A motion-control brand sells drives, cables and gearheads to builders of small automatic machines: dispensers, pick-and-place heads, labelling units. It needs a 100 W AC servo motor to complete that range, made under contract. The motor bolts to a gearhead, a ball screw or a belt stage. It runs for long shifts, starts and stops constantly, and must know its position as soon as power returns. Motors stand in rows, close to other motors and solenoids, and are sometimes hosed down. The axes carry no hanging loads, so no brake is wanted.

It sells in the lower-middle price range, and cost counts for more than the last few percent of performance. About 50,000 a year are needed. The maker builds small electric motors. Its coils must be wound by machine, and it has no clean room.

| Need | Target or limit |
|---|---|
| Output | 100 W; 0.32 N m continuous at 3000 rpm; 1.12 N m peak; 6000 rpm top speed |
| Drive | 220 V three-phase; 1.1 A continuous, 4.3 A peak |
| Position | 17 bits a turn, absolute; turns counted with power off, from a 3.6 V battery in the cable |
| Shaft load | 78 N sideways, 20 mm from the mounting face, with 54 N endways |
| Bearing life | 12,000 h at that load and 3000 rpm |
| Mounting | 40 mm square flange, 30 h7 pilot, two M4 screws diagonally on a 46 mm circle |
| Shaft | 8 h6, 25 mm out, 3 x 3 x 14 key, M3 thread in the end |
| Power plug | 4 contacts at 3.3 mm; two M2 screws 23.6 mm apart |
| Encoder plug | 7 contacts in two rows; two M2 screws 18 mm apart |
| Room | 85 mm behind the mounting face; 32 mm from axis to top, plugs off; 45 mm between motor centres |
| Mass | 420 g |
| Surroundings | 40 °C air; insulation class F (155 °C); IP67 with plugs fitted, shaft passage excepted |

## Design

Distances along the motor are measured backward from the mounting face.

**1. Torque from a 40 mm square**

- A 20 mm stator bore and a 26 mm iron stack need an air-gap shear of 0.32 / (2π × 0.010² × 0.026) = 20 kPa in continuous duty. A neodymium rotor can give that.
- Ferrite has about a third of the flux, so the stack would grow to some 78 mm. With the 48.5 mm that the rest of the motor takes behind the face, that breaks the 85 mm limit.
- I choose ten poles and twelve slots. One coil sits on each tooth, so the end turns are short.

**2. Winding twelve coils by machine**

- A one-piece stator needs a lane of about 1.5 mm between coils for the winding needle. The coil room beside each tooth is only 1.1 mm wide at the shoe and 2.5 mm at the yoke, so the lane would take about 40% of it.
- I therefore split the stator into twelve T-shaped segments and wind each from outside. 83 turns of 0.28 mm wire fill about 59% of the coil room with copper.
- The teeth are 2.8 mm wide and carry about 1.5 T. Four coils a phase give 332 turns and about 21.8 V per 1000 rpm between leads, or 3 × 12.6 / 104.7 = 0.36 N m/A cold.
- At 6000 rpm that is 6 × 21.8 = 131 V, which leaves room under 220 V.
- With the magnet at 120 °C I estimate 0.32 N m at 0.99 A and 1.15 N m at 3.9 A.

**3. Getting the heat out**

- The wire runs at 0.99 / 0.0616 = 16 A/mm². Copper loss is 3 × 0.99² × 6.6 = 19 W cold and about 27 W hot.
- The stator is shrunk into the aluminium housing with 0.04 mm of interference, so heat passes through metal to the machine's plate.
- Aluminium outgrows the iron by about 36 × 10 × 10⁻⁶ × 100 = 0.036 mm over 100 °C. Retaining compound holds the ring when the fit has nearly gone.
- I estimate the winding at 126 °C.

**4. A rotor that survives heat and speed**

- One radial ring magnet, 19.4 mm across, leaves a 0.3 mm air gap. It is magnetised on the shaft with 6° of skew against cogging.
- The steel core grows 15.2 × 12 × 10⁻⁶ × 100 = 0.018 mm and the ring hardly at all, so a hard glue could crack it. A 0.1 mm line of elastic silicone takes up the difference.
- At 6000 rpm the hoop stress is about 7500 × 5.5² = 0.23 MPa, against a strength near 80, so the ring needs no binding.
- A brass ring at each end gives metal to drill away in balancing.

**5. Which bearing is fixed**

- The side load puts 78 × 71.15 / 46.65 = 119 N on the front bearing and 41 N on the rear.
- A 698 in front lasts about 37,000 h. A 606 at the rear also takes the thrust and lasts about 22,000 h.
- The rear bearing is the fixed one, because the encoder sits behind it. With the front one fixed, the length tolerances and heat growth of the whole housing and shaft would enter the encoder's gap.
- The rear outer ring stands 0.15 mm out of its seat so that the retainer always clamps it. The front bearing floats against a wave washer, and an O-ring stops it creeping.

**6. One casting for bearing, stator and flange**

- An extruded body with a bolted front plate would put a joint between the bearing seat and the stator bore. With a 0.3 mm air gap, I want both bored in one setting.
- At 50,000 a year a die pays. The housing is cast in A380, bored from the rear, then turned on pilot and face from that bore.
- Zinc would cast well, but the housing's estimated 75 g would become about 186 g and the motor about 476 g, over the limit.
- Two corners are cut back so that M4 heads on 8 mm washers fit behind the flange. This leaves only 0.96 mm of wall there, over 5.5 mm of length.

**7. Position without a clean room**

- An optical disc dislikes dust and oil, and there is no clean room. I use a two-pole magnet on the shaft's end with an angle sensor above it.
- The board's underside is 2.15 mm from the magnet, which leaves about 1 mm under the sensor.
- Two magnetic latches count turns on the cable's battery.
- The cap is moulded PBT: one slide forms the socket's pad, and nothing needs machining. Plastic does not stop stray fields, so a drawn steel cup covers the board.

**8. Sockets, leads and water**

- Both sockets stand on top, so neighbouring motors can sit close.
- Three phase leads run in one sleeve from the connection board to a keyed plug under the power socket. The leads go about half way round the board, which gives slack for plugging in. The earth lead ends at a tag on bare metal.
- Seven thin leads loop from the encoder socket to a plug on the encoder board.
- O-rings on the shield's two spigots are squeezed from 1.0 to 0.8 mm. A gasket lies under each socket. Two of the power socket's screw holes run through the wall outside its gasket, so the screws carry a sealing patch.

**Making**

- Housing and rear shield: die-cast A380, machined, painted.
- Laminations: stamped from 0.5 mm M400-50A and clinched into packs in the die.
- Cap, bobbin ends, encoder spacer: moulded PBT-GF30.
- Shaft: C45, turned, milled, ground between centres.
- Balance rings and magnet hub: turned brass.
- Retainer: stamped. Magnetic screen: stamped and drawn.
- Boards: etched FR4. Gaskets: moulded silicone.
- Bought: bearings, magnets, wire, slot paper, sockets, O-rings, key, screws.

**Assembly and service**

1. Insulate and wind the segments, close them in a collet, weld the ring, solder on the connection board, varnish and bake.
2. Warm the housing and push the stator in from the rear. Lead out the sleeve, then fit earth tag and power socket.
3. Press core and balance rings onto the shaft with the magnet ring between them; cure, magnetise and balance.
4. Clamp the rear bearing in the shield. Press both bearings onto the shaft on the bench by their inner rings, so no press force passes through the balls.
5. Fit dowel, bearing O-ring and wave washer in the housing, slide rotor and shield in together and screw the shield down. Run the high-voltage test.
6. Fit hub, magnet, spacer and encoder board, and store the zero angle.
7. Fit screen and encoder socket to the cap, plug in the harness and screw the cap on. Fit key and nameplate.

Four screws open the cap for work on the encoder. With the cap off, two more release the shield, with rotor and encoder on it.

**Check against the brief**

| Target | Verdict |
|---|---|
| 0.32 N m within 1.1 A | 0.99 A estimated hot; to be tested |
| 1.12 N m within 4.3 A | about 3.9 A estimated; to be tested |
| 6000 rpm | 131 V of 220 V; to be tested |
| Class F in 40 °C air | 126 °C estimated; to be tested. Ordinary FR4 is rated for 130 °C, so the connection board needs a 155 °C grade |
| 17 bits, turn count | to be tested, also beside other motors |
| Shaft load, 12,000 h | fatigue life met: 22,000 h for the worse bearing, about 14,700 h for the pair; grease life at running temperature still to be worked out |
| Flange, plugs | met: 40 mm square, 30 h7 pilot, two holes on 46 mm; contacts at 3.3 mm and in two rows, inserts 23.6 and 18 mm apart |
| Shaft | met: h6 covers all 25 mm, with 3 × 3 × 14 key and M3 thread. The bearing's journal is 8.004 mm, 0.004 mm over h6, and a hub bored for h6 may jam on it, so it starts behind the face |
| 85 / 32 / 45 mm | met: 74.5 / 29 / 40.1 mm |
| 420 g | 365 g estimated; to be weighed |
| IP67 | to be tested |
| Machine winding, no clean room | no clean room: met, with no optical disc; machine winding: a trial must show that 83 turns fit |
| Price | not costed; needs quotes before release |

These points stay open:

- The shaft passage has only the front bearing's rubber seals, which keep out splashes. A recess is left for an oil seal. The buyer must say if hosing reaches it; if so, the seal must be fitted.
- The winding has no temperature sensor, so the drive must limit the current. The buyer has yet to confirm that its drives do.
- The encoder board reaches an estimated 95 °C and needs 125 °C chips, which aren't in the model yet. Its connector is rated for 105 °C, so the temperature must be measured.
- The two thin housing corners need watching in casting and boring. Their stress from the shrink fit must be worked out before the die is cut; if too high, the corners must be cut back less and the M4 heads used without the 8 mm washers, which only just fit now.

design.py (build123d, millimetres) builds the pieces and their assembly, and ends with product, the parts list, where each made piece names the folder of its shop programs. Its other words: bodies: what moves as one, the first standing still; joins: how the copies of a body hold; joints: a tree, each at 0 in the pose drawn; flexible: thin and springy; cables: drawn only; order: each copy with the way it comes from, and how far; show: about six seconds of the product at work; stands: false if it is held, hung or bolted down; mounted: what a wall, door or bench holds; in_place: wound, tied or threaded where it sits; yearly: how many are made in a year; spec: the ratings, loads, sizes and flows of such a product; drives: what moves each axis; tools: tool points with their payload. Part 1 of 2:

FILE: design.py
"""AC servo motor: 100 W, 220 V, 40 mm flange, twelve slots, ten poles, 17-bit magnetic encoder, no brake.

Sizes are given as seen from the rear: z along the shaft from the mounting face backward, y up, x to the right.
"""
import math

from build123d import *


# ---- Housing. Servo flange 40: pilot 30 h7, two holes for M4 on a 46 circle
FRAME = 40
CORNER_R = 1.8
FLANGE_T = 5.5
FLANGE_CORNER = 2.2
FLANGE_EDGE = 0.3  # broken in front, rounded behind
PILOT_D, PILOT_H = 30, 2.5
MOUNT_PCD, MOUNT_D = 46, 4.5
MOUNT_ANGLES = (45, 225)
RECESS_D, RECESS_Z = 17.5, -0.5  # empty seat of an optional oil seal
PASSAGE_D = 12
HOUSING_L = 50
RELIEF, RELIEF_R = 12.8, 4  # corner reliefs behind the mounting holes: distance from the centre planes, root radius
HEAD_RELIEF, HEAD_RELIEF_R, HEAD_RELIEF_END = 12, 4.8, 18  # wider behind the flange: room for ISO 4762 M4 heads on washers of 8
RELIEF_RAMP = 1  # blend from the one relief to the other
RELIEF_EDGE_R = 0.6
LEAD_IN = 0.3
WEB_Z = 0.5  # floor of the front bearing's seat
BOSS_D, BOSS_END = 23, 6.4  # front bearing's boss, 1.7 short of the end windings
FLOOR_Z = 2.8  # floor of the end windings' room
SEAT_RING_GROOVE_D, SEAT_RING_Z = 20.7, 3.2  # a greased O-ring seals the floating bearing in its seat and stops it creeping
SHOULDER_D = 35.4  # the stator stops on this shoulder, bored as deep as the bobbin ends reach
ROOM_D = 34.7  # cored room for the end windings, at the shoulder
CORE_DRAFT = 3
MOUTH_D = 37.2  # seal bores of housing and cap
MOUTH_Z, MOUTH_CONE = 39, 1.2  # the cone leads the stator into its seat
MOUTH_LEAD_IN = 0.6

# ---- Screws: JIS B1111 pan heads, M2
M2, M2_PITCH, M2_CLEAR, M2_MOULDED = 2, 0.4, 2.2, 2.3
M2_TAP_DRILL = M2 - M2_PITCH
HEAD_D, HEAD_H = 3.5, 1.3
TAP_RUN_OUT = 1.2  # drilled depth beyond a blind thread
FORMING_D, FORMING_PITCH, FORMING_HEAD_D, FORMING_CLEAR, FORMING_PILOT = 1.6, 0.5, 3.2, 1.8, 1.3  # screws for plastics

# ---- Power socket and its pad
POWER_X, POWER_Y, POWER_Z = -6.1, 21.3, 38.2
POWER_BASE, POWER_BASE_R, POWER_BASE_T = (27.8, 20), 2, 2
POWER_SCREWS = (23.2, 16)
POWER_INSERTS = 23.6
POWER_LUG = (4, 4.8)
POWER_SHROUD, POWER_SHROUD_H, POWER_SHROUD_WALL = (15.6, 12.6), 6, 1
POWER_FACE_H = 4.7
POWER_PITCH, POWER_ROW = 3.3, -3.3
POWER_CONTACT_D = 1.4
POWER_CONTACTS = [(k * POWER_PITCH, POWER_ROW) for k in (1.5, 0.5, -0.5, -1.5)]  # U, V, W, earth
POWER_TAIL_ROW, POWER_TAIL_D = 5.1, 1  # the contacts run forward inside the base to their tails
POWER_STRIP_H, POWER_STRIP_T = 1.1, 0.4
LEAD_PLUG, LEAD_PLUG_ROW, LEAD_PLUG_KEY = (12.6, 4.8, 3.3), 4.5, 1  # crimp plug under the socket, keyed by one cut corner
LEAD_PLUG_SUNK, LEAD_PLUG_PLAY, LEAD_PLUG_WIRE = 0.7, 0.1, 1  # depth and play in the socket's pocket; height of the wires in the plug
POWER_WINDOW = (15.4, 15)
POWER_GASKET = (17.5, 17)  # centre line
POWER_THREAD = 5.4  # tapped M2; the inner two holes run through the wall, and the screws' patch seals them
PAD_FILLET = 0.7
LEDGE_X, LEDGE_Y = -8.8, 18.4  # ledge for the earth tag
EARTH_X, EARTH_Z, EARTH_TURN = -11.2, 41.8, 25
TAG_T, TAG_EYE = 0.3, 4.4
LOCK_WASHER = (4.5, 2.2, 0.3)  # DIN 6798 A, pressed flat
TAIL_L = 1.4  # contact tails under the sockets
LUG_TOP = 3.3
INSERT_D, INSERT_L = 2.9, 3
GASKET_CORD, GASKET_R = 1, 2
GASKET_GROOVE = (1.5, 0.8)

# ---- Rear shield
SHIELD_T = 4
SHIELD_DRAFT = 1.5
SPIGOT_L, SPIGOT_BORE = 3, 33
FRONT_SPIGOT_D = MOUTH_D - 0.04
REAR_SPIGOT_D = MOUTH_D - 0.14  # into the moulded cap
O_RING_CORD, O_RING_GROOVE_D, O_RING_GROOVE_W = 1, 35.6, 1.4
O_RING_Z = 1.4  # middle of each groove from the shield's face
LIP_T, LIP_D = 1.2, 14  # lip in front of the rear bearing
REAR_BOSS_D = 20.4
SHIELD_SCREWS = [(-17.2, 12), (17.2, -12)]  # sunk under the cap
SHIELD_SINK_D, SHIELD_SINK = 3.8, 1.6
SHIELD_THREAD = 5.4
DOWEL_AT, DOWEL_D, DOWEL_L = (12.2, -17.3), 2, 6
CORNER_SCREW = 16.7
EAR_R, EAR_ANGLE = 20.7, 32

# ---- Encoder cap and socket
CAP_PLATE_T, CAP_L = 4, 20.5
CAP_ROOT_D, CAP_END_D, CAP_EDGE_R = 39.2, 38.2, 0.8
CAP_WALL = 1.7
CAP_MOUTH_L = 3.3
SCALLOP_R, SCALLOP_ROOT, SCALLOP_END = 16, 18.7, 18  # hollows beside the ear screws: radius, and distance from the axis
SCALLOP_EDGE_R, CAP_PAD_FILLET = 3, 0.5
GATE_DIMPLE_D, GATE_DIMPLE, GATE_D = 3, 0.3, 1.5
SCREEN_PEG_D = 4
DRAFT = 1
SIGNAL_X, SIGNAL_Y, SIGNAL_Z, SIGNAL_SKEW = 6.3, 23, 65.1, 14
SIGNAL_BASE, SIGNAL_BASE_R, SIGNAL_BASE_T = (22.5, 13), 1, 1.8
SIGNAL_SCREWS = (18, 9)
SIGNAL_INSERTS = 18
SIGNAL_LUG = (3.6, 4.6)
SIGNAL_SHROUD, SIGNAL_SHROUD_R, SIGNAL_SHROUD_H, SIGNAL_SHROUD_WALL = (12.4, 6.6), 1.6, 6, 1.1
SIGNAL_PITCH, SIGNAL_PIN_D, SIGNAL_PIN_H = 2, 0.6, 5.4
SIGNAL_PINS = [(k * SIGNAL_PITCH / 2, SIGNAL_PITCH / 2 * (1 if k % 2 else -1)) for k in range(3, -4, -1)]
SIGNAL_WINDOW = (8.8, 6.6)
SIGNAL_GASKET = (11.6, 9.4)  # centre line
SIGNAL_HOLE = 3.8
NOSE_RING_CORD, NOSE_RING_H, NOSE_RING_PROUD = 1.2, 3.5, 0.5
OVERHANG_Y, OVERHANG_CHAMFER = 19.7, 2.6  # the pad clears the mounting screw's way

# ---- Shaft: 8 h6 x 25, keyway to DIN 6885, M3 in the end
SHAFT_D, SHAFT_OUT = 8, 25
KEY_W, KEY_L, KEYWAY_L, KEYWAY_DEPTH, KEY_ANGLE = 3, 14, 15.5, 1.8, 20
KEY_FIT = 0.02  # P9
END_THREAD, END_PITCH, END_THREAD_L, END_SINK_D = 3, 0.5, 6, 3.8
NOSE_D, NOSE_Z = 7.995, 0  # middle of h6, back to the mounting face: the bearing slips over the output end, as far as its journal
JOURNAL_FIT, SEAT_PLAY = 0.004, 0.01  # bearings: k5 on the shaft, H7 in their seats
COLLAR_D = 10.5
UNDERCUT_W, UNDERCUT = 1, 0.15  # reliefs at the shoulders
CORE_SEAT_D = 9  # knurled
STUB_PILOT_END, STUB_END, STUB_SINK_D = 55.6, 60.6, 2.5
STUB_THREAD, STUB_PITCH, STUB_NECK_D = 4, 0.5, 3.3
FRONT_BEARING = (8, 19, 6)  # 698-2RS, floating
REAR_BEARING = (6, 17, 6)  # 606-2RS, fixed
BEARING_PROUD = 0.15  # its outer ring stands out of the shield, so that the retainer clamps it even 0.12 under width (ISO 492)
FRONT_RING_D, REAR_RING_D = 11.5, 9
WASHER_OD, WASHER_ID, WASHER_T, WASHER_H = 18.6, 15.3, 0.25, 1  # wave washer, 1.9 high when free

# ---- Stator: twelve T-shaped segments, each wound by itself, with open slots between their shoes
SLOTS = 12
SHEET_T, SHEETS = 0.5, 52
STACK_Z = 11.5
STATOR_D, STATOR_BORE = 36, 20
SHRINK_FIT = 0.04
TOOTH_W, TOOTH_ROOT, SHOE_W = 2.8, 10.9, 3.8
YOKE_FLAT = 15.9  # distance of the yoke's inner flat from the axis
TONGUE = 0.4  # V-shaped tongue and groove between neighbours
WELD_GROOVE = 0.2  # keeps each joint's laser seam under the stator's outside
INTERLOCK_D, INTERLOCK_H = 1, 0.25  # half-sheared pegs that clinch each sheet to the next in the die
STATOR_INTERLOCKS = [(12.4, 0), (16.85, -2.5), (16.85, 2.5)]
PEG_R, PEG_HOLE, PEG_L, PEG_PLAY = 16.8, 1, 1.5, 0.04  # a bobbin end's peg in the yoke; its two lugs, as long, straddle the shoe
LINER_T, LINER_LAP = 0.13, 1.5  # slot paper, and how far it laps each bobbin end
FLAP_LAP, FLAP_OUT = 1.8, 1.5  # its two flaps lap over the coil; the outer one runs on between the end turns
FOLD_T = LINER_T + 0.01
BOBBIN_WALL, SADDLE_H = 0.8, 2.1
INNER_FLANGE_H, OUTER_FLANGE_H = 3.6, 4.7
COIL_GAP = 0.06  # between the papers of neighbouring coils
WIRE_D, TURNS = 0.28, 83
POST_W, POST_OUT, STAND_OFF_W, STAND_OFF_H = 5.2, 17.3, 1.6, 5.4
PIN_R, PIN_ANGLE, PIN_D, PIN_L, PIN_SUNK, PIN_POINT = 16.5, 6, 0.6, 4.5, 2.1, 0.2
RING_BOARD_T, RING_BOARD_OD, RING_BOARD_ID = 1, 35.6, 21
RING_BOARD_HOLE = 0.9
LEAD_D, LEAD_R, LEAD_ANGLES = 0.9, 12.4, (272, 290, 308)  # U, V, W; half a turn from the window, which gives the leads their slack
NOTCH_ANGLE, NOTCH_R, NOTCH_W = 105, 16.2, 2.7  # the leads' way through the board's rim, under the window
SLEEVE_D, SLEEVE_BORE, SLEEVE_BEND = 2.6, 2.1, 3.5
SLEEVE_CROSSING, SLEEVE_SLOPE, SLEEVE_STRAIGHT = 17.2, 45, (1.4, 1.8)  # through the notch: radius, angle, and its straight before and behind
SLEEVE_R, SLEEVE_ANGLES = 13.4, (160, 250)  # where it lies on the board

# ---- Rotor: one radially oriented ring, magnetised on the shaft with ten poles and 6 degrees of skew against cogging
CORE_D, CORE_SHEETS = 15.2, 54
CORE_FIT = 0.05
CORE_INTERLOCK_R, CORE_INTERLOCK_ANGLES = 6, (0, 120, 240)
MAGNET_D, MAGNET_BORE, MAGNET_L = 19.4, 15.4, 26.5  # 0.1 of elastic glue line, and 0.5 shorter than its core
GLUE = 0.02
BALANCE_D, BALANCE_T = 17, 2.5

# ---- Encoder
RETAINER_T, RETAINER_BORE, RETAINER_D, RETAINER_LOBE_D = 1, 13.6, 17.6, 4.6
RETAINER_R, RETAINER_ANGLES = 10.5, (30, 150, 270)
HUB_D, HUB_NOSE_D, HUB_NOSE_L, HUB_L = 9, 8.2, 1.5, 9.2
HUB_BORE_L, HUB_FLATS, HUB_FLATS_L = 1.8, 8, 4
HUB_PLAY = 0.03
SENSE_MAGNET = (6, 2.5)
SPACER_H, SPACER_ID = 11.5, 26.6
SPACER_FOOT_T, SPACER_RIM_D, SPACER_RIM_H, SPACER_BOSS_D = 1.6, 30, 1.2, 4.8
SPACER_FOOT_D = SPIGOT_BORE - 0.15
SPACER_GATE_X = 15.8  # a flat on the foot keeps the gate's stub clear of the shield's bore
BOARD_D, BOARD_T, BOARD_PLAY = 28, 1.6, 0.25
BOARD_SCREW_R, BOARD_SCREW_ANGLES = 11.4, (90, 210, 330)
BOARD_KEY_D, BOARD_KEY_ANGLE = 2, 270
HEADER_AT, HEADER, HEADER_MOUTH = (-4.5, 4.9), (9, 5.35, 3.2), -3.475  # Molex Pico-Clasp, seven ways, side entry
PLUG_OUT, PLUG_PITCH, PLUG_GRIP = 2, 1, 0.04
SCREEN_T, SCREEN_D, SCREEN_H, SCREEN_R = 0.5, 32, 8, 1.5
SCREEN_HOLE_D = SCREEN_PEG_D + 0.2
SCREEN_NOTCH_W, SCREEN_NOTCH_H = 9, 5.5

# ---- Nameplate
LABEL_Z, LABEL_Y, LABEL, LABEL_CLIP, LABEL_T = 24.4, 3.2, (36.5, 20), 3, 0.1

# ---- Places that follow from the sizes
HALF = FRAME / 2
STACK_L = SHEETS * SHEET_T
STACK_END = STACK_Z + STACK_L
RING_BOARD_Z = STACK_END + STAND_OFF_H
CORE_L = CORE_SHEETS * SHEET_T
CORE_Z = STACK_Z + (STACK_L - CORE_L) / 2
CORE_END = CORE_Z + CORE_L
FRONT_BEARING_Z = WEB_Z + WASHER_H
COLLAR_Z = FRONT_BEARING_Z + FRONT_BEARING[2]
CAP_Z = HOUSING_L + SHIELD_T
REAR_BEARING_Z = CAP_Z + BEARING_PROUD - REAR_BEARING[2]
FRONT_SEAT_D, REAR_SEAT_D = FRONT_BEARING[1] + SEAT_PLAY, REAR_BEARING[1] + SEAT_PLAY
FRONT_JOURNAL_D, REAR_JOURNAL_D = FRONT_BEARING[0] + JOURNAL_FIT, REAR_BEARING[0] + JOURNAL_FIT
BOARD_Z = CAP_Z + SPACER_H
SCREEN_Z = CAP_Z + CAP_L - CAP_WALL
SLOT_H = YOKE_FLAT - TOOTH_ROOT


def polar(r, angle):
    return (r * math.cos(math.radians(angle)), r * math.sin(math.radians(angle)))


def tan(angle):
    return math.tan(math.radians(angle))


def corners(size):
    return [(i * size[0] / 2, j * size[1] / 2) for i in (-1, 1) for j in (-1, 1)]


MOUNT_HOLES = [polar(MOUNT_PCD / 2, a) for a in MOUNT_ANGLES]
CAP_SCREWS = [(-CORNER_SCREW, CORNER_SCREW), (CORNER_SCREW, -CORNER_SCREW), polar(EAR_R, EAR_ANGLE), polar(EAR_R, EAR_ANGLE + 180)]
RETAINER_SCREWS = [polar(RETAINER_R, a) for a in RETAINER_ANGLES]
BOARD_SCREWS = [polar(BOARD_SCREW_R, a) for a in BOARD_SCREW_ANGLES]
TOOTH_ANGLES = [360 * k / SLOTS for k in range(SLOTS)]
PIN_PLACES = [polar(PIN_R, a + side * PIN_ANGLE) for a in TOOTH_ANGLES for side in (-1, 1)]
LEAD_HOLES = [polar(LEAD_R, a) for a in LEAD_ANGLES]
CORE_INTERLOCKS = [polar(CORE_INTERLOCK_R, a) for a in CORE_INTERLOCK_ANGLES]
POWER_FACE = Plane(origin=(POWER_X, POWER_Y, POWER_Z), x_dir=(1, 0, 0), z_dir=(0, 1, 0))
EARTH_FACE = Plane(origin=(EARTH_X, LEDGE_Y, EARTH_Z), x_dir=(1, 0, 0), z_dir=(0, 1, 0))
SKEW_X, SKEW_Z = polar(1, SIGNAL_SKEW)
SIGNAL_FACE = Plane(origin=(SIGNAL_X, SIGNAL_Y, SIGNAL_Z - CAP_Z), x_dir=(SKEW_X, 0, SKEW_Z), z_dir=(0, 1, 0))  # on the cap
UP = (Align.CENTER, Align.CENTER, Align.MIN)
DOWN = (Align.CENTER, Align.CENTER, Align.MAX)


def turned(points, rounds=()):
    """A solid of revolution about z through (radius, z) points; rounds are (point, radius) pairs."""
    with BuildPart() as solid:
        with BuildSketch(Plane.XZ) as profile:
            with BuildLine():
                Polyline(*points, close=True)
            make_face()
            for point, radius in rounds:
                fillet(profile.vertices().sort_by_distance((*point, 0))[0], radius)
        revolve(axis=Axis.Z)
    return solid.part


def tapped(thread, d=M2, pitch=M2_PITCH, run_out=TAP_RUN_OUT):
    """A blind tapped hole from z = 0 down, with its drill's point."""
    core, depth = (d - pitch) / 2, thread + run_out
    return turned([(0, 0), (d / 2, 0), (d / 2, -thread), (core, -thread), (core, -depth), (0, -depth - core * tan(20))])


def body_outline(relief=RELIEF, root_r=RELIEF_R):
    """The body's square, relieved at the two corners that hold the mounting screws."""
    half = [(HALF, -HALF), (HALF, relief), (relief, relief), (relief, HALF)]
    radii = [CORNER_R, RELIEF_EDGE_R, root_r, RELIEF_EDGE_R]
    with BuildSketch() as outline:
        Polygon(*half, *[(-x, -y) for x, y in half], align=None)
        for side in (1, -1):
            for (x, y), radius in zip(half, radii):
                fillet(outline.vertices().sort_by_distance((side * x, side * y, 0))[0], radius)
    return outline.sketch


def end_plate(thickness, angle):
    """A plate of the body's outline, with draft."""
    with BuildPart() as plate:
        extrude(body_outline(), amount=thickness)
        draft(plate.faces().filter_by(lambda f: abs(f.normal_at().Z) < 0.5), Plane.XY, angle)
    return plate.part


def flange_outline():
    with BuildSketch() as outline:
        Rectangle(FRAME, FRAME)
        fillet([v for v in outline.vertices() if v.X * v.Y < 0], CORNER_R)
        chamfer([v for v in outline.vertices() if v.X * v.Y > 0], FLANGE_CORNER)
    return outline.sketch


def pad_blend():
    """The blend round the foot of the power socket's pad, as far as the body's top is flat."""
    with BuildPart() as blend:
        with BuildSketch(POWER_FACE):
            RectangleRounded(*POWER_BASE, POWER_BASE_R)
        extrude(amount=HALF - POWER_Y)
        with BuildSketch(POWER_FACE.offset(HALF - POWER_Y)):
            Rectangle(POWER_BASE[0] + 3, POWER_BASE[1] + 3)
        extrude(amount=-0.5)
        fillet(blend.faces().filter_by(Axis.Y).sort_by(Axis.Y)[1].inner_wires()[0].edges(), PAD_FILLET)
        split(bisect_by=Plane.YZ.offset(POWER_X - POWER_BASE[0] / 2 + POWER_BASE_R))
    return blend.part


def housing_skin():
    """Flange, body and socket pad, as the die's four slides form them."""
    with BuildPart() as skin:
        extrude(flange_outline(), amount=FLANGE_T)
        chamfer(skin.edges().group_by(Axis.Z)[0], FLANGE_EDGE)
        fillet(skin.edges().group_by(Axis.Z)[-1], FLANGE_EDGE)
        ramp = HEAD_RELIEF_END - RELIEF_RAMP
        extrude(Pos(Z=ramp) * body_outline(HEAD_RELIEF, HEAD_RELIEF_R), amount=FLANGE_T / 2 - ramp)
        loft([Pos(Z=ramp) * body_outline(HEAD_RELIEF, HEAD_RELIEF_R), Pos(Z=HEAD_RELIEF_END) * body_outline()], ruled=True)
        extrude(Pos(Z=HEAD_RELIEF_END) * body_outline(), amount=HOUSING_L - HEAD_RELIEF_END)
        with BuildSketch(POWER_FACE):
            RectangleRounded(*POWER_BASE, POWER_BASE_R)
        extrude(amount=HALF - CORNER_R - POWER_Y)
        add(pad_blend())
    return skin.part


def housing_window():
    """The leads' way under the power socket, with a ledge left for the earth tag."""
    with BuildPart() as window:
        with BuildSketch(POWER_FACE):
            RectangleRounded(*POWER_WINDOW, 1.5)
        extrude(amount=LEDGE_Y - POWER_Y, taper=CORE_DRAFT)
        left, right = LEDGE_X, POWER_X + POWER_WINDOW[0] / 2 - 0.3
        with BuildSketch(POWER_FACE.offset(LEDGE_Y - POWER_Y)):
            with Locations(((left + right) / 2 - POWER_X, 0)):
                RectangleRounded(right - left, POWER_WINDOW[1] - 0.6, 1.5)
        extrude(amount=-4, taper=CORE_DRAFT)
    return window.part


def room_r(z):
    return ROOM_D / 2 - (STACK_Z - z) * tan(CORE_DRAFT)


def winding_room():
    """Cored room for the front end windings, round the bearing's boss: (radius, z) points and their fillets."""
    boss = (BOSS_D / 2 + (BOSS_END - FLOOR_Z) * tan(CORE_DRAFT), FLOOR_Z)
    wall = (room_r(FLOOR_Z), FLOOR_Z)
    return [(BOSS_D / 2, BOSS_END), boss, wall], [(boss, 1.5), (wall, 1.5)]


def make_housing():
    seat, pilot, recess, bore, mouth = FRONT_SEAT_D / 2, PILOT_D / 2, RECESS_D / 2, STATOR_D / 2, MOUTH_D / 2
    (room, rounds), clear = winding_room(), STACK_Z - OUTER_FLANGE_H
    with BuildPart() as housing:
        add(housing_skin())
        add(turned([(0, 0), (pilot, 0), (pilot, 0.5 - PILOT_H), (pilot - 0.5, -PILOT_H), (0, -PILOT_H)]))
        add(turned([(0, -PILOT_H), (recess + LEAD_IN, -PILOT_H), (recess, LEAD_IN - PILOT_H), (recess, RECESS_Z), (PASSAGE_D / 2, RECESS_Z),
                    (PASSAGE_D / 2, WEB_Z), (seat, WEB_Z), (seat, BOSS_END - LEAD_IN), (seat + LEAD_IN, BOSS_END), *room,
                    (room_r(clear), clear), (SHOULDER_D / 2, clear), (SHOULDER_D / 2, STACK_Z),
                    (bore, STACK_Z), (bore, MOUTH_Z - MOUTH_CONE), (mouth, MOUTH_Z), (mouth, HOUSING_L - MOUTH_LEAD_IN), (mouth + LEAD_IN, HOUSING_L), (0, HOUSING_L)], rounds), mode=Mode.SUBTRACT)
        add(Pos(Z=SEAT_RING_Z - O_RING_GROOVE_W / 2) * disc(SEAT_RING_GROOVE_D, PASSAGE_D, O_RING_GROOVE_W), mode=Mode.SUBTRACT)
        add(housing_window(), mode=Mode.SUBTRACT)
        with Locations(*MOUNT_HOLES):
            Cylinder(MOUNT_D / 2, FLANGE_T, align=UP, mode=Mode.SUBTRACT)
        with Locations(*[(*p, HOUSING_L) for p in SHIELD_SCREWS]):
            add(tapped(SHIELD_THREAD), mode=Mode.SUBTRACT)
        with Locations((*DOWEL_AT, HOUSING_L)):
            add(turned([(0, 0), (DOWEL_D / 2, 0), (DOWEL_D / 2, -DOWEL_L / 2), (0.9, -DOWEL_L / 2), (0.9, -DOWEL_L / 2 - 0.8), (0, -DOWEL_L / 2 - 1.1)]), mode=Mode.SUBTRACT)
        with Locations(*[POWER_FACE.location * Pos(*p) for p in corners(POWER_SCREWS)]):
            add(tapped(POWER_THREAD), mode=Mode.SUBTRACT)
        with Locations(EARTH_FACE):
            Cylinder(M2 / 2, 5, align=DOWN, mode=Mode.SUBTRACT)
    return housing.part


def spigot_profile(d, face, way):
    """(radius, z) points of one of the shield's spigots, from its root outside, over the O-ring's groove, to its tip."""
    r, groove = d / 2, O_RING_GROOVE_D / 2
    near, far = O_RING_Z - O_RING_GROOVE_W / 2, O_RING_Z + O_RING_GROOVE_W / 2
    return [(x, face + way * z) for x, z in [(r, 0), (r, near), (groove, near), (groove, far), (r, far), (r, SPIGOT_L - LEAD_IN), (r - LEAD_IN, SPIGOT_L)]]


def shield_front(outside):
    """The front spigot and the bearing's boss, with the cored hollow between them; outside: the spigot's points from root to tip."""
    bore, boss, lip_z, taper = SPIGOT_BORE / 2, REAR_BOSS_D / 2, REAR_BEARING_Z - HOUSING_L - LIP_T, tan(CORE_DRAFT)
    tip = outside[-1][1]
    return turned([(0, 1), (outside[0][0], 1), *outside, (bore - tip * taper, tip), (bore, 0), (boss, 0), (boss + lip_z * taper, lip_z), (0, lip_z)], [((bore, 0), 1), ((boss, 0), 1)])


def make_rear_shield():
    bore, seat, seat_z = SPIGOT_BORE / 2, REAR_SEAT_D / 2, REAR_BEARING_Z - HOUSING_L
    lip_z = seat_z - LIP_T
    with BuildPart() as shield:
        add(end_plate(SHIELD_T, SHIELD_DRAFT))
        add(shield_front(spigot_profile(FRONT_SPIGOT_D, 0, -1)))
        add(turned([*spigot_profile(REAR_SPIGOT_D, SHIELD_T, 1), (bore + LEAD_IN, SHIELD_T + SPIGOT_L), (bore, SHIELD_T + SPIGOT_L - LEAD_IN), (bore, SHIELD_T)]))
        add(turned([(0, lip_z), (LIP_D / 2, lip_z), (LIP_D / 2, seat_z), (seat, seat_z), (seat, SHIELD_T - LEAD_IN), (seat + LEAD_IN, SHIELD_T), (0, SHIELD_T)]), mode=Mode.SUBTRACT)
        with Locations(*CAP_SCREWS, *RETAINER_SCREWS, *BOARD_SCREWS):
            Cylinder(M2 / 2, SHIELD_T, align=UP, mode=Mode.SUBTRACT)
        with Locations(DOWEL_AT):
            Cylinder(DOWEL_D / 2 + 0.02, SHIELD_T, align=UP, mode=Mode.SUBTRACT)
        with Locations(*[(*p, SHIELD_T) for p in SHIELD_SCREWS]):
            CounterBoreHole(M2_CLEAR / 2, SHIELD_SINK_D / 2, SHIELD_SINK, SHIELD_T)
    return shield.part


def cup(inset):
    """The cap's round cup with its two scallops, inset from the outside."""
    end, root_r, end_r = CAP_L - inset, CAP_ROOT_D / 2 - inset, CAP_END_D / 2 - inset
    start = CAP_PLATE_T - 1
    with BuildPart() as solid:
        with Locations((0, 0, start)):
            Cone(root_r, end_r, end - start, align=UP)
        for angle in (EAR_ANGLE, EAR_ANGLE + 180):
            with Locations((*polar(SCALLOP_ROOT + SCALLOP_R, angle), start)):
                Cone(SCALLOP_R + inset, SCALLOP_R + inset + SCALLOP_ROOT - SCALLOP_END, end - start, align=UP, mode=Mode.SUBTRACT)
        fillet(solid.edges().filter_by(GeomType.BSPLINE), SCALLOP_EDGE_R - inset)
        fillet(solid.edges().group_by(Axis.Z)[-1], CAP_EDGE_R if not inset else 0.5)
    return solid.part


def overhang_notch():
    """Keeps the mounting screw's way free under the encoder socket's pad."""
    far = FRAME
    with BuildPart() as notch:
        with BuildSketch(Plane.XY.offset(CAP_PLATE_T)):
            Polygon((RELIEF + 0.2, 0), (far, 0), (far, OVERHANG_Y - 0.2), (RELIEF + OVERHANG_CHAMFER, OVERHANG_Y - 0.2), (RELIEF + 0.2, OVERHANG_Y - OVERHANG_CHAMFER), align=None)
        extrude(amount=CAP_L, taper=-DRAFT)
    return notch.part


def cap_pad():
    """The encoder socket's pad, with its blend into the cup's flank."""
    slope = (CAP_ROOT_D - CAP_END_D) / 2 / (CAP_L - CAP_PLATE_T + 1)
    with BuildPart() as pad:
        with BuildSketch(SIGNAL_FACE):
            RectangleRounded(*SIGNAL_BASE, SIGNAL_BASE_R)
        extrude(amount=-HALF, taper=-DRAFT)
        with Locations((0, 0, -CAP_L)):  # the flank, drawn on at both ends for the blend to run on
            Cone(CAP_END_D / 2 + 2 * CAP_L * slope, CAP_END_D / 2 - CAP_L * slope, 3 * CAP_L, align=UP, rotation=(0, 0, -90))
        fillet(pad.edges(Select.NEW), CAP_PAD_FILLET)
        with Locations((0, RELIEF, 1)):
            Box(FRAME, HALF, CAP_L, align=(Align.CENTER, Align.MIN, Align.MIN), mode=Mode.INTERSECT)
        with Locations((0, 0, CAP_L - CAP_EDGE_R)):  # the blend ends at the cup's rounded rim
            Cylinder(HALF, CAP_L, align=UP, mode=Mode.SUBTRACT)
    return pad.part


def cap_skin():
    with BuildPart() as pad:
        add(cap_pad())
        with BuildSketch(Plane(origin=(0, HALF - 0.5, 0), x_dir=(1, 0, 0), z_dir=(0, 1, 0))):  # web between pad and plate
            with Locations((5.5, -CAP_PLATE_T - 1.5)):
                Rectangle(13, 5)
        extrude(amount=-6, taper=-DRAFT)
        add(overhang_notch(), mode=Mode.SUBTRACT)
    with BuildPart() as skin:
        add(end_plate(CAP_PLATE_T, DRAFT))
        chamfer(skin.edges().group_by(Axis.Z)[0], 0.2)
        fillet(skin.edges().group_by(Axis.Z)[-1], 0.3)
        add(cup(0))
        add(pad.part)
        with Locations((0, 0, CAP_L)):
            Cone(GATE_DIMPLE_D / 2 - 0.2, GATE_DIMPLE_D / 2, GATE_DIMPLE, align=DOWN, mode=Mode.SUBTRACT)
            Cone(GATE_D / 2 + 0.1, GATE_D / 2, GATE_DIMPLE, align=DOWN)
    return skin.part


def cap_room():
    mouth = MOUTH_D / 2
    with BuildPart() as room:
        add(cup(CAP_WALL))
        add(turned([(0, 0), (mouth + LEAD_IN, 0), (mouth + 0.02, MOUTH_LEAD_IN), (mouth - 0.01, CAP_MOUTH_L), (0, CAP_MOUTH_L)]))
        with Locations((0, 0, CAP_L - CAP_WALL)):
            Cone(SCREEN_PEG_D / 2 - 0.2, SCREEN_PEG_D / 2, 0.8, align=DOWN, mode=Mode.SUBTRACT)
    return room.part


def cap_openings():
    """The harness's window, a pocket that cores out the pad, and its four pilot holes."""
    with BuildPart() as openings:
        with BuildSketch(SIGNAL_FACE):
            RectangleRounded(*SIGNAL_WINDOW, 1.2)
        extrude(amount=-10.5, taper=DRAFT)
        with BuildSketch(SIGNAL_FACE):
            with Locations((0.4 - SIGNAL_INSERTS / 2, 0)):
                RectangleRounded(2.8, 4.6, 0.6)
        extrude(amount=-3, taper=DRAFT)
        with Locations(*[SIGNAL_FACE.location * Pos(*p) for p in corners(SIGNAL_SCREWS)]):
            Cylinder(FORMING_PILOT / 2, SIGNAL_HOLE, align=DOWN)
    return openings.part


def make_encoder_cap():
    with BuildPart() as cap:
        add(cap_skin())
        add(cap_room(), mode=Mode.SUBTRACT)
        add(cap_openings(), mode=Mode.SUBTRACT)
        with Locations(*CAP_SCREWS):
            Cylinder(M2_MOULDED / 2, CAP_PLATE_T, align=UP, mode=Mode.SUBTRACT)
    return cap.part


def shaft_profile():
    """(radius, z) points of the shaft's outside, from the output end to the encoder's."""
    nose, r, collar, seat, stub, c = NOSE_D / 2, FRONT_JOURNAL_D / 2, COLLAR_D / 2, CORE_SEAT_D / 2, REAR_JOURNAL_D / 2, LEAD_IN
    end = STUB_THREAD / 2
    seat_z, seat_end = CORE_Z - BALANCE_T, CORE_END + BALANCE_T + 1
    return [(nose - c, -SHAFT_OUT), (nose, c - SHAFT_OUT), (nose, NOSE_Z), (r, NOSE_Z + c), (r, COLLAR_Z), (collar, COLLAR_Z), (collar, seat_z), (seat, seat_z),
            (seat, seat_end - 0.9), (SHAFT_D / 2, seat_end), (SHAFT_D / 2, REAR_BEARING_Z), (stub, REAR_BEARING_Z), (stub, STUB_PILOT_END - c),
            (stub - c, STUB_PILOT_END), (end, STUB_PILOT_END), (end, STUB_END - 0.4), (end - 0.4, STUB_END)]


SHAFT_UNDERCUTS = [(SHAFT_D - 2 * UNDERCUT, COLLAR_Z - UNDERCUT_W), (CORE_SEAT_D - 2 * UNDERCUT, CORE_Z - BALANCE_T), (REAR_BEARING[0] - 2 * UNDERCUT, REAR_BEARING_Z),
                   (STUB_NECK_D, STUB_PILOT_END)]


def make_shaft():
    with BuildPart() as shaft:
        add(turned([(0, -SHAFT_OUT), *shaft_profile(), (0, STUB_END)]))
        for d, z in SHAFT_UNDERCUTS:
            add(Pos(Z=z) * disc(COLLAR_D, d, UNDERCUT_W), mode=Mode.SUBTRACT)
        with BuildSketch(Plane(origin=(0, SHAFT_D / 2 - KEYWAY_DEPTH, -SHAFT_OUT), x_dir=(0, 0, 1), z_dir=(0, 1, 0))):
            SlotOverall(2 * KEYWAY_L, KEY_W - KEY_FIT)
        extrude(amount=KEY_W, mode=Mode.SUBTRACT)
        with Locations(Location((0, 0, -SHAFT_OUT), (180, 0, 0))):
            add(tapped(END_THREAD_L, END_THREAD, END_PITCH, 1.5), mode=Mode.SUBTRACT)
            Cone(0, END_SINK_D / 2, END_SINK_D / 2 / tan(30), align=DOWN, mode=Mode.SUBTRACT)
        with Locations((0, 0, STUB_END)):
            Cone(0, STUB_SINK_D / 2, STUB_SINK_D / 2 / tan(30), align=DOWN, mode=Mode.SUBTRACT)
    return shaft.part


def stator_blank():
    bore, rim, edge = STATOR_BORE / 2, (STATOR_D + SHRINK_FIT) / 2, 180 / SLOTS
    middle, land = (YOKE_FLAT / math.cos(math.radians(edge)) + rim - WELD_GROOVE) / 2, edge - math.degrees(WELD_GROOVE / rim)
    tips = [(math.sqrt(bore ** 2 - (SHOE_W / 2) ** 2), side * SHOE_W / 2) for side in (-1, 1)]
    with BuildPart() as lamination:
        with BuildSketch():
            with BuildLine():
                ThreePointArc(tips[0], (bore, 0), tips[1])
                ThreePointArc(polar(rim, -land), (rim, 0), polar(rim, land))
                for side, tip in zip((-1, 1), tips):
                    Polyline(tip, (TOOTH_ROOT, side * SHOE_W / 2), (TOOTH_ROOT, side * TOOTH_W / 2), (YOKE_FLAT, side * TOOTH_W / 2), (YOKE_FLAT, side * YOKE_FLAT * tan(edge)),
                             polar(middle, side * edge + math.degrees(TONGUE / middle)), polar(rim - WELD_GROOVE, side * edge), polar(rim, side * land))
            make_face()
            with Locations((PEG_R, 0)):
                Circle(PEG_HOLE / 2, mode=Mode.SUBTRACT)
        extrude(amount=SHEET_T)
    return lamination.part


def interlocked(blank, places):
    """A sheet with half-sheared pegs, each over the pit that takes the next sheet's."""
    with BuildPart() as sheet:
        add(blank)
        with Locations(*places):
            Cylinder(INTERLOCK_D / 2, SHEET_T + INTERLOCK_H, align=UP)
            Cylinder(INTERLOCK_D / 2, INTERLOCK_H, align=UP, mode=Mode.SUBTRACT)
    return sheet.part


def pierced(blank, places):
    """A pack's end sheet: holes in place of pegs part it from the next pack in the die."""
    with BuildPart() as sheet:
        add(blank)
        with Locations(*places):
            Cylinder(INTERLOCK_D / 2, SHEET_T, align=UP, mode=Mode.SUBTRACT)
    return sheet.part


def make_stator_lamination():
    return interlocked(stator_blank(), STATOR_INTERLOCKS)


def make_stator_end_lamination():
    return pierced(stator_blank(), STATOR_INTERLOCKS)


def disc(outside, bore, thickness):
    with BuildPart() as ring:
        with BuildSketch():
            Circle(outside / 2)
            Circle(bore / 2, mode=Mode.SUBTRACT)
        extrude(amount=thickness)
    return ring.part


def make_rotor_lamination():
    return interlocked(disc(CORE_D, CORE_SEAT_D - CORE_FIT, SHEET_T), CORE_INTERLOCKS)


def make_rotor_end_lamination():
    return pierced(disc(CORE_D, CORE_SEAT_D - CORE_FIT, SHEET_T), CORE_INTERLOCKS)


def make_balance_ring():
    r, bore, c = BALANCE_D / 2, (CORE_SEAT_D - CORE_FIT) / 2, 0.2
    return turned([(bore + c, 0), (r - c, 0), (r, c), (r, BALANCE_T), (bore, BALANCE_T), (bore, c)])


def make_rotor_magnet():
    with BuildPart() as magnet:
        add(disc(MAGNET_D, MAGNET_BORE, MAGNET_L))
        chamfer(magnet.edges().filter_by(GeomType.CIRCLE), LEAD_IN)
    return magnet.part


# Bobbin ends, liners and coil: z points out along the tooth from its root, x along the stack.
# A bobbin end stands on the stack's end face at x = 0; liners and coil are centred on the stack.
COIL_BORE = (STACK_L + 2 * SADDLE_H, TOOTH_W + 2 * LINER_T)
PIN_SEAT = [(OUTER_FLANGE_H - PIN_SUNK, y, x - TOOTH_ROOT) for x, y in (polar(PIN_R, side * PIN_ANGLE) for side in (1, -1))]


def slot_width(height):
    """The width that one tooth's insulation and coil may take at this height over its root."""
    return 2 * (TOOTH_ROOT + height) * tan(180 / SLOTS) - COIL_GAP


def make_front_bobbin_end():
    top = SLOT_H - LINER_T
    layers = [(-BOBBIN_WALL, 0, INNER_FLANGE_H, slot_width(-BOBBIN_WALL), 1.5), (0, top, SADDLE_H, TOOTH_W, SADDLE_H - LINER_LAP),
              (top, SLOT_H + BOBBIN_WALL, OUTER_FLANGE_H, slot_width(top), 2)]
    with BuildPart() as end:
        for low, high, height, width, radius in layers:  # inner flange, saddle, outer flange
            with BuildSketch(Plane.XY.offset(low)) as layer:
                Rectangle(height, width, align=(Align.MIN, Align.CENTER))
                fillet(layer.vertices().group_by(Axis.X)[-1], radius)
            extrude(amount=high - low)
        with BuildSketch(Plane.XY.offset(top)):  # rebates for the liners
            with GridLocations(0, TOOTH_W + 4, 1, 2):
                Rectangle(2 * LINER_LAP + 0.6, 4)
        extrude(amount=LINER_T, mode=Mode.SUBTRACT)
        with BuildSketch(Plane.XY.offset(SLOT_H + BOBBIN_WALL)):  # foot that carries the peg
            Rectangle(LINER_LAP + 0.3, 2 * PEG_HOLE, align=(Align.MIN, Align.CENTER))
        extrude(amount=POST_OUT - YOKE_FLAT - BOBBIN_WALL)
        with Locations(Location((0, 0, PEG_R - TOOTH_ROOT), (0, -90, 0))):
            add(pointed(PEG_HOLE - PEG_PLAY, PEG_L, 0.2))
        inside, outside = (SHOE_W + PEG_PLAY) / 2, slot_width(-BOBBIN_WALL) / 2
        with BuildSketch():  # lugs beside the shoe
            Polygon((0, inside), (0, outside), (-PEG_L, outside), (-PEG_L, inside + LEAD_IN), (LEAD_IN - PEG_L, inside), align=None)
            mirror(about=Plane.XZ)
        extrude(amount=BOBBIN_WALL, dir=(0, 0, -1))
    return end.part


def make_rear_bobbin_end():
    top, foot = SLOT_H - LINER_T, LINER_LAP + 0.3
    with BuildPart() as end:
        add(make_front_bobbin_end())
        with BuildSketch(Plane.XY.offset(top)):  # post for the two pins, with a stand-off for the board between them
            with Locations((foot, 0)):
                Rectangle(OUTER_FLANGE_H - foot, POST_W, align=(Align.MIN, Align.CENTER))
                Rectangle(STAND_OFF_H - foot, STAND_OFF_W, align=(Align.MIN, Align.CENTER))
        extrude(amount=POST_OUT - TOOTH_ROOT - top)
        with Locations(*[Location(p, (0, 90, 0)) for p in PIN_SEAT]):
            Cylinder(PIN_D / 2, PIN_SUNK + 1, align=UP, mode=Mode.SUBTRACT)
    return end.part


def make_slot_liner():
    """Paper all round one side of a coil, as folded after winding: the long flap from the yoke lies over the short one from the shoe."""
    tooth, web, top = TOOTH_W / 2, TOOTH_W / 2 + LINER_T, SLOT_H - LINER_T
    edge = lambda height, inset=0: (slot_width(height) / 2 - inset, height)
    with BuildPart() as liner:
        with BuildSketch(Plane.YZ):
            Polygon((tooth, 0), edge(0, FOLD_T), edge(FLAP_LAP, FOLD_T), edge(FLAP_LAP, FOLD_T + LINER_T), edge(LINER_T, FOLD_T + LINER_T), (web, LINER_T),
                    (web, top), edge(top, LINER_T), edge(0, LINER_T), edge(0), edge(SLOT_H), (tooth, SLOT_H), align=None)
        extrude(amount=STACK_L / 2 + LINER_LAP, both=True)
        with BuildSketch(Plane.YZ):
            Polygon(edge(0, LINER_T), edge(0), edge(top), edge(top, LINER_T), align=None)
        extrude(amount=STACK_L / 2 + LINER_LAP + FLAP_OUT, both=True)
    return liner.part


def make_coil():
    # The room that the turns fill, as one solid
    corner = SADDLE_H - LINER_LAP
    with BuildPart() as coil:
        for height, papers in ((LINER_T, 2), (FLAP_LAP, 2), (FLAP_LAP + WIRE_D, 1), (SLOT_H - LINER_T, 1)):
            build = (slot_width(height) - COIL_BORE[1]) / 2 - papers * FOLD_T
            with BuildSketch(Plane.XY.offset(height)):
                RectangleRounded(COIL_BORE[0] + 2 * build, COIL_BORE[1] + 2 * build, corner + build)
        loft(ruled=True)
        with BuildSketch():
            RectangleRounded(*COIL_BORE, corner)
        extrude(amount=SLOT_H, mode=Mode.SUBTRACT)
    return coil.part


def pin(d, length, point):
    return turned([(0, 0), (d / 2 - point, 0), (d / 2, point), (d / 2, length - point), (d / 2 - point, length), (0, length)])


def pointed(d, length, point):
    return turned([(0, 0), (d / 2, 0), (d / 2, length - point), (d / 2 - point, length), (0, length)])


def make_bobbin_pin():
    return pointed(PIN_D, PIN_L, PIN_POINT)


def make_connection_board():
    with BuildPart() as board:
        add(disc(RING_BOARD_OD, RING_BOARD_ID, RING_BOARD_T))
        with Locations(*PIN_PLACES, *LEAD_HOLES):
            Cylinder(RING_BOARD_HOLE / 2, RING_BOARD_T, align=UP, mode=Mode.SUBTRACT)
        with BuildSketch():
            SlotCenterPoint(polar(RING_BOARD_OD / 2, NOTCH_ANGLE), polar(NOTCH_R, NOTCH_ANGLE), NOTCH_W)
        extrude(amount=RING_BOARD_T, mode=Mode.SUBTRACT)
    return board.part


def sleeve_path():
    """The phase leads' way from the window, slanting through the board's notch, and round its rear face."""
    run, rise = polar(1, SLEEVE_SLOPE)
    inward, sideways = Vector(*polar(-run, NOTCH_ANGLE), rise), Vector(*polar(1, NOTCH_ANGLE + 90))
    crossing = Vector(*polar(SLEEVE_CROSSING, NOTCH_ANGLE), RING_BOARD_Z + RING_BOARD_T / 2)
    start, bend = crossing - inward * SLEEVE_STRAIGHT[0], crossing + inward * SLEEVE_STRAIGHT[1]
    crest = bend + (inward + sideways) * SLEEVE_BEND
    landing, end = (Vector(*polar(SLEEVE_R, a), RING_BOARD_Z + RING_BOARD_T + SLEEVE_D / 2 + GLUE) for a in SLEEVE_ANGLES)
    onward = Vector(*polar(1, SLEEVE_ANGLES[0] + 90))
    with BuildLine() as path:
        Line(start, bend)
        TangentArc(bend, crest, tangent=inward)
        Spline(crest, landing, tangents=(sideways, onward))
        TangentArc(landing, end, tangent=onward)
    return path.wire()


def make_lead_sleeve():
    path = sleeve_path()
    with BuildPart() as sleeve:
        with BuildSketch(Plane(origin=path @ 0, z_dir=path % 0)):
            Circle(SLEEVE_D / 2)
            Circle(SLEEVE_BORE / 2, mode=Mode.SUBTRACT)
        sweep(path=path)
    return sleeve.part


def make_bearing_retainer():
    with BuildPart() as retainer:
        with BuildSketch() as plate:
            Circle(RETAINER_D / 2)
            for angle in RETAINER_ANGLES:
                SlotCenterPoint(polar(RETAINER_R - 2, angle), polar(RETAINER_R, angle), RETAINER_LOBE_D)
            fillet([v for v in plate.vertices() if abs(math.hypot(v.X, v.Y) - RETAINER_D / 2) < 1e-4 and abs(v.Y) > 1e-4], 1)
            Circle(RETAINER_BORE / 2, mode=Mode.SUBTRACT)
            with Locations(*RETAINER_SCREWS):
                Circle(M2_CLEAR / 2, mode=Mode.SUBTRACT)
        extrude(amount=RETAINER_T)
    return retainer.part


def make_magnet_hub():
    """The nut of the rear bearing, piloted on the shaft; it carries the encoder's magnet."""
    r, bore, pocket, floor, c = HUB_D / 2, (REAR_BEARING[0] + HUB_PLAY) / 2, SENSE_MAGNET[0] / 2 + GLUE, HUB_L - SENSE_MAGNET[1], LEAD_IN
    with BuildPart() as hub:
        add(turned([(bore + c, 0), (HUB_NOSE_D / 2, 0), (HUB_NOSE_D / 2, HUB_NOSE_L), (r, HUB_NOSE_L + r - HUB_NOSE_D / 2), (r, HUB_L - c), (r - c, HUB_L),
                    (pocket + c, HUB_L), (pocket, HUB_L - c), (pocket, floor), (STUB_THREAD / 2, floor), (STUB_THREAD / 2, HUB_BORE_L), (bore, HUB_BORE_L), (bore, c)]))
        with Locations((0, 0, HUB_L)):  # flats for a spanner
            with GridLocations(0, HUB_FLATS + 2, 1, 2):
                Box(HUB_D, 2, HUB_FLATS_L, align=DOWN, mode=Mode.SUBTRACT)
    return hub.part


def make_encoder_spacer():
    foot, rim, seat, slope, top = SPACER_FOOT_D / 2, SPACER_RIM_D / 2, (BOARD_D + BOARD_PLAY) / 2, tan(DRAFT), SPACER_H + SPACER_RIM_H
    with BuildPart() as spacer:
        add(turned([(SPACER_ID / 2 - SPACER_H * slope, 0), (foot - LEAD_IN, 0), (foot, LEAD_IN), (foot - 0.02, SPACER_FOOT_T), (rim + top * slope, SPACER_FOOT_T), (rim, top),
                    (seat + 0.1, top), (seat, SPACER_H), (SPACER_ID / 2, SPACER_H)]))
        split(bisect_by=Plane.YZ.offset(SPACER_GATE_X), keep=Keep.BOTTOM)
        for angle, at in zip(BOARD_SCREW_ANGLES, BOARD_SCREWS):
            with BuildSketch():
                SlotCenterPoint(polar(BOARD_SCREW_R + 0.4, angle), at, SPACER_BOSS_D)
            extrude(amount=SPACER_H, taper=DRAFT)
        with Locations((*polar(BOARD_D / 2, BOARD_KEY_ANGLE), SPACER_H)):  # key that clocks the board
            Cone(BOARD_KEY_D / 2 - 0.1, BOARD_KEY_D / 2 - 0.2, SPACER_RIM_H, align=UP)
        with Locations(*BOARD_SCREWS):
            Cone(M2_MOULDED / 2 + SPACER_H * tan(0.6), M2_MOULDED / 2, SPACER_H, align=UP, mode=Mode.SUBTRACT)
    return spacer.part


def make_encoder_board():
    with BuildPart() as board:
        with BuildSketch():
            Circle(BOARD_D / 2)
            with Locations(polar(BOARD_D / 2, BOARD_KEY_ANGLE)):
                Circle(BOARD_KEY_D / 2, mode=Mode.SUBTRACT)
            with Locations(*BOARD_SCREWS):
                Circle(M2_CLEAR / 2, mode=Mode.SUBTRACT)
        extrude(amount=BOARD_T)
    return board.part


def screen_cup():
    r = SCREEN_D / 2
    return turned([(0, 0), (r, 0), (r, SCREEN_H), (r - SCREEN_T, SCREEN_H), (r - SCREEN_T, SCREEN_T), (0, SCREEN_T)],
                  [((r, 0), SCREEN_R + SCREEN_T), ((r - SCREEN_T, SCREEN_T), SCREEN_R)])


def make_magnetic_screen():
    with BuildPart() as screen:
        add(screen_cup())
        Cylinder(SCREEN_HOLE_D / 2, SCREEN_T, align=UP, mode=Mode.SUBTRACT)
        with BuildSketch(Plane.XZ):  # notch for the harness
            with Locations((0, SCREEN_H)):
                RectangleRounded(SCREEN_NOTCH_W, 2 * SCREEN_NOTCH_H, 1)
        extrude(amount=-SCREEN_D, mode=Mode.SUBTRACT)
    return screen.part


def frame_ring(size, radius, width, height):
    """A rectangular ring about a centre line with round corners."""
    with BuildPart() as ring:
        with BuildSketch():
            RectangleRounded(size[0] + width, size[1] + width, radius + width / 2)
            RectangleRounded(size[0] - width, size[1] - width, radius - width / 2, mode=Mode.SUBTRACT)
        extrude(amount=height)
    return ring.part

def gasket(size):
    with BuildPart() as ring:
        add(frame_ring(size, GASKET_R, GASKET_CORD, GASKET_CORD))
        fillet(ring.edges().group_by(Axis.Z)[0] + ring.edges().group_by(Axis.Z)[-1], 0.3)
    return ring.part


def make_power_gasket():
    return gasket(POWER_GASKET)


def make_encoder_gasket():
    return gasket(SIGNAL_GASKET)


def label_outline():
    (w, h), c = (LABEL[0] / 2, LABEL[1] / 2), LABEL_CLIP
    return [(-w, -h), (w - c, -h), (w, c - h), (w, h), (-w, h)]


def make_nameplate():
    with BuildPart() as plate:
        with BuildSketch():
            Polygon(*label_outline(), align=None)
        extrude(amount=LABEL_T)
    return plate.part


# ---- Bought pieces
def socket_base(size, radius, thickness, screws, clear, inserts, lug, seal):
    """A socket's flange, with screw holes, a groove for its gasket and two lugs for the plug's inserts."""
    with BuildPart() as base:
        with BuildSketch():
            RectangleRounded(*size, radius)
        extrude(amount=thickness)
        fillet(base.edges().group_by(Axis.Z)[-1], 0.2)
        with BuildSketch(Plane.XY.offset(thickness - 0.5)):
            with GridLocations(inserts, 0, 2, 1):
                RectangleRounded(*lug, 0.3)
        extrude(amount=LUG_TOP - thickness + 0.5)
        with Locations(*corners(screws)):
            Cylinder(clear / 2, thickness, align=UP, mode=Mode.SUBTRACT)
        with Locations(*[(side * inserts / 2, 0, LUG_TOP) for side in (-1, 1)]):
            Cylinder(INSERT_D / 2, INSERT_L, align=DOWN, mode=Mode.SUBTRACT)
        add(frame_ring(seal, GASKET_R, *GASKET_GROOVE), mode=Mode.SUBTRACT)
    return base.part


def make_power_socket():
    with BuildPart() as socket:
        add(socket_base(POWER_BASE, POWER_BASE_R, POWER_BASE_T, POWER_SCREWS, M2_CLEAR, POWER_INSERTS, POWER_LUG, POWER_GASKET))
        with BuildSketch(Plane.XY.offset(POWER_BASE_T)):
            RectangleRounded(*POWER_SHROUD, 1.3)
        extrude(amount=POWER_SHROUD_H - POWER_BASE_T)
        with BuildSketch(Plane.XY.offset(POWER_FACE_H)):
            RectangleRounded(*[v - 2 * POWER_SHROUD_WALL for v in POWER_SHROUD], 0.5)
        extrude(amount=POWER_SHROUD_H, mode=Mode.SUBTRACT)
        fillet(socket.edges().group_by(Axis.Z)[-1], 0.35)
        foot = socket.faces().filter_by(Axis.Z).filter_by_position(Axis.Z, POWER_BASE_T - 0.01, POWER_BASE_T + 0.01).sort_by(SortBy.AREA)[-1]
        fillet(foot.inner_wires().sort_by(SortBy.LENGTH)[-1].edges(), 0.4)
        with BuildSketch(Plane.XY.offset(POWER_FACE_H)):  # contact cavities, empty cavities and keying slots
            with Locations(*POWER_CONTACTS):
                Circle(1.2)
            with Locations((0, 0.5)):
                with GridLocations(POWER_PITCH, 0, 3, 1):
                    RectangleRounded(2.1, 2.1, 0.7)
                with GridLocations(12, 0, 2, 1):
                    RectangleRounded(1, 2.1, 0.3)
            with Locations((0, 3.8)):
                with GridLocations(6, 0, 2, 1):
                    RectangleRounded(5, 1.2, 0.3)
        extrude(amount=-3, mode=Mode.SUBTRACT)
        extrude(lead_plug_outline(LEAD_PLUG_PLAY), amount=LEAD_PLUG_SUNK, mode=Mode.SUBTRACT)
        with Locations(*POWER_CONTACTS):
            add(make_power_contact(), mode=Mode.SUBTRACT)
    return socket.part


def make_power_contact():
    r, top, reach = POWER_CONTACT_D / 2, POWER_FACE_H, POWER_TAIL_ROW - POWER_ROW
    with BuildPart() as contact:
        with BuildSketch(Plane.XY.offset(POWER_STRIP_H)):
            SlotCenterPoint((0, reach / 2), (0, reach), POWER_CONTACT_D)
        extrude(amount=POWER_STRIP_T)
        add(turned([(0, POWER_STRIP_H), (r, POWER_STRIP_H), (r, top), (0.45, top), (0.45, 1.7), (0, 1.7)]))
        with Locations(Location((0, reach, POWER_STRIP_H), (180, 0, 0))):
            add(pointed(POWER_TAIL_D, POWER_STRIP_H + TAIL_L, 0.2))
    return contact.part


def lead_plug_outline(play=0):
    with BuildSketch() as outline:
        with Locations((0, LEAD_PLUG_ROW)):
            Rectangle(LEAD_PLUG[0] + play, LEAD_PLUG[1] + play)
        chamfer(outline.vertices().group_by(Axis.Y)[-1].sort_by(Axis.X)[0], LEAD_PLUG_KEY)
    return outline.sketch


def make_lead_plug():
    """The plug with its four crimp contacts, drawn as one."""
    with BuildPart() as plug:
        extrude(lead_plug_outline(), amount=-LEAD_PLUG[2])
        chamfer(plug.edges().group_by(Axis.Z)[-1], LEAD_IN)
        with Locations(*[(x, POWER_TAIL_ROW) for x, y in POWER_CONTACTS]):
            Cylinder((POWER_TAIL_D - PLUG_GRIP) / 2, LEAD_PLUG_SUNK + TAIL_L + 0.3, align=DOWN, mode=Mode.SUBTRACT)
    return plug.part


def nose_ring_path():
    inset = NOSE_RING_CORD - 2 * NOSE_RING_PROUD
    return (SIGNAL_SHROUD[0] - inset, SIGNAL_SHROUD[1] - inset), SIGNAL_SHROUD_R - inset / 2


def make_encoder_socket():
    with BuildPart() as socket:
        add(socket_base(SIGNAL_BASE, SIGNAL_BASE_R, SIGNAL_BASE_T, SIGNAL_SCREWS, FORMING_CLEAR, SIGNAL_INSERTS, SIGNAL_LUG, SIGNAL_GASKET))
        with BuildSketch(Plane.XY.offset(SIGNAL_BASE_T)):
            RectangleRounded(*SIGNAL_SHROUD, SIGNAL_SHROUD_R)
        extrude(amount=SIGNAL_SHROUD_H - SIGNAL_BASE_T)
        fillet(socket.edges().group_by(Axis.Z)[-1], 0.4)
        with BuildSketch(Plane.XY.offset(SIGNAL_BASE_T + 0.5)) as mouth:
            Rectangle(SIGNAL_SHROUD[0] - 3, SIGNAL_SHROUD[1] - 2 * SIGNAL_SHROUD_WALL)
            chamfer(mouth.vertices().group_by(Axis.Y)[0], 0.9)  # keys the plug
        extrude(amount=SIGNAL_SHROUD_H, mode=Mode.SUBTRACT)
        with Locations((0, 0, NOSE_RING_H - 0.7)):
            add(frame_ring(*nose_ring_path(), NOSE_RING_CORD, 1.4), mode=Mode.SUBTRACT)
        with Locations(*SIGNAL_PINS):
            Cylinder(SIGNAL_PIN_D / 2, SIGNAL_SHROUD_H, align=UP, mode=Mode.SUBTRACT)
    return socket.part


def make_encoder_pin():
    return pin(SIGNAL_PIN_D, SIGNAL_PIN_H + TAIL_L, 0.15)


def make_nose_ring():
    size, radius = nose_ring_path()
    with BuildPart() as ring:
        with BuildSketch(mode=Mode.PRIVATE) as path:
            RectangleRounded(*size, radius)
        with BuildSketch(Plane.YZ):
            with Locations((size[1] / 2, 0)):
                Circle(NOSE_RING_CORD / 2)
        sweep(path=path.wire())
    return ring.part


def make_insert():
    r = INSERT_D / 2
    return turned([(M2 / 2, -INSERT_L), (r, -INSERT_L), (r, 0), (M2 / 2 + 0.1, 0), (M2 / 2, -0.1)])


def make_screw(length, d=M2, head_d=HEAD_D):
    r, head = d / 2, head_d / 2
    with BuildPart() as screw:
        add(turned([(0, -length), (r - 0.2, -length), (r, 0.2 - length), (r, 0), (head, 0), (head, HEAD_H - 0.25), (head - 0.85, HEAD_H), (0, HEAD_H)], [((head, HEAD_H - 0.25), 0.65)]))
        for plane in (Plane.XZ, Plane.YZ):  # cross recess
            with BuildSketch(plane):
                Polygon((-0.55 * d, HEAD_H), (-0.2 * d, 0.2), (0.2 * d, 0.2), (0.55 * d, HEAD_H), align=None)
            extrude(amount=0.25, both=True, mode=Mode.SUBTRACT)
    return screw.part


def ball_track(size, play):
    """The room that a bearing's balls run in."""
    with BuildPart() as track:
        with Locations((0, 0, size[2] / 2)):
            Torus((size[0] + size[1]) / 4, 0.29 * (size[1] - size[0]) / 2 + play)
    return track.part


def make_inner_ring(size, ring_d):
    r, w, c = size[0] / 2, size[2], LEAD_IN
    with BuildPart() as ring:
        add(turned([(r + c, 0), (ring_d / 2, 0), (ring_d / 2, w), (r + c, w), (r, w - c), (r, c)]))
        add(ball_track(size, 0.02), mode=Mode.SUBTRACT)
    return ring.part


def make_outer_ring(size, ring_d):
    """The outer ring with its balls and two rubber seals, drawn as one."""
    r, w, c, bore = size[1] / 2, size[2], LEAD_IN, ring_d / 2 + 0.05
    land = r - 0.3 * (r - size[0] / 2)
    with BuildPart() as ring:
        add(turned([(bore, 0.1), (land, 0.1), (land, 0), (r - c, 0), (r, c), (r, w - c), (r - c, w), (land, w), (land, w - 0.1), (bore, w - 0.1)]))
        add(ball_track(size, 0))
    return ring.part


def make_wave_washer():
    wave = (WASHER_H - WASHER_T) / 2
    rims = [Edge.make_spline([(*polar(d / 2, a), wave + wave * math.cos(math.radians(3 * a))) for a in range(0, 360, 10)], periodic=True) for d in (WASHER_ID, WASHER_OD)]
    with BuildPart() as washer:
        extrude(Face.make_surface_from_curves(*rims), amount=WASHER_T, dir=(0, 0, 1))
    return washer.part


def make_key():
    with BuildPart() as key:
        Box(KEY_W, KEY_W, KEY_L, align=(Align.CENTER, Align.MIN, Align.MIN))
        chamfer(key.edges(), 0.2)
    return key.part


def make_o_ring(bore):
    """An O-ring as it lies on its groove's floor."""
    with BuildPart() as ring:
        Torus((bore + O_RING_CORD) / 2, O_RING_CORD / 2)
    return ring.part


def make_lock_washer():
    return disc(*LOCK_WASHER)


def make_dowel():
    return pin(DOWEL_D, DOWEL_L, 0.2)


def make_sense_magnet():
    return pin(*SENSE_MAGNET, 0.2)
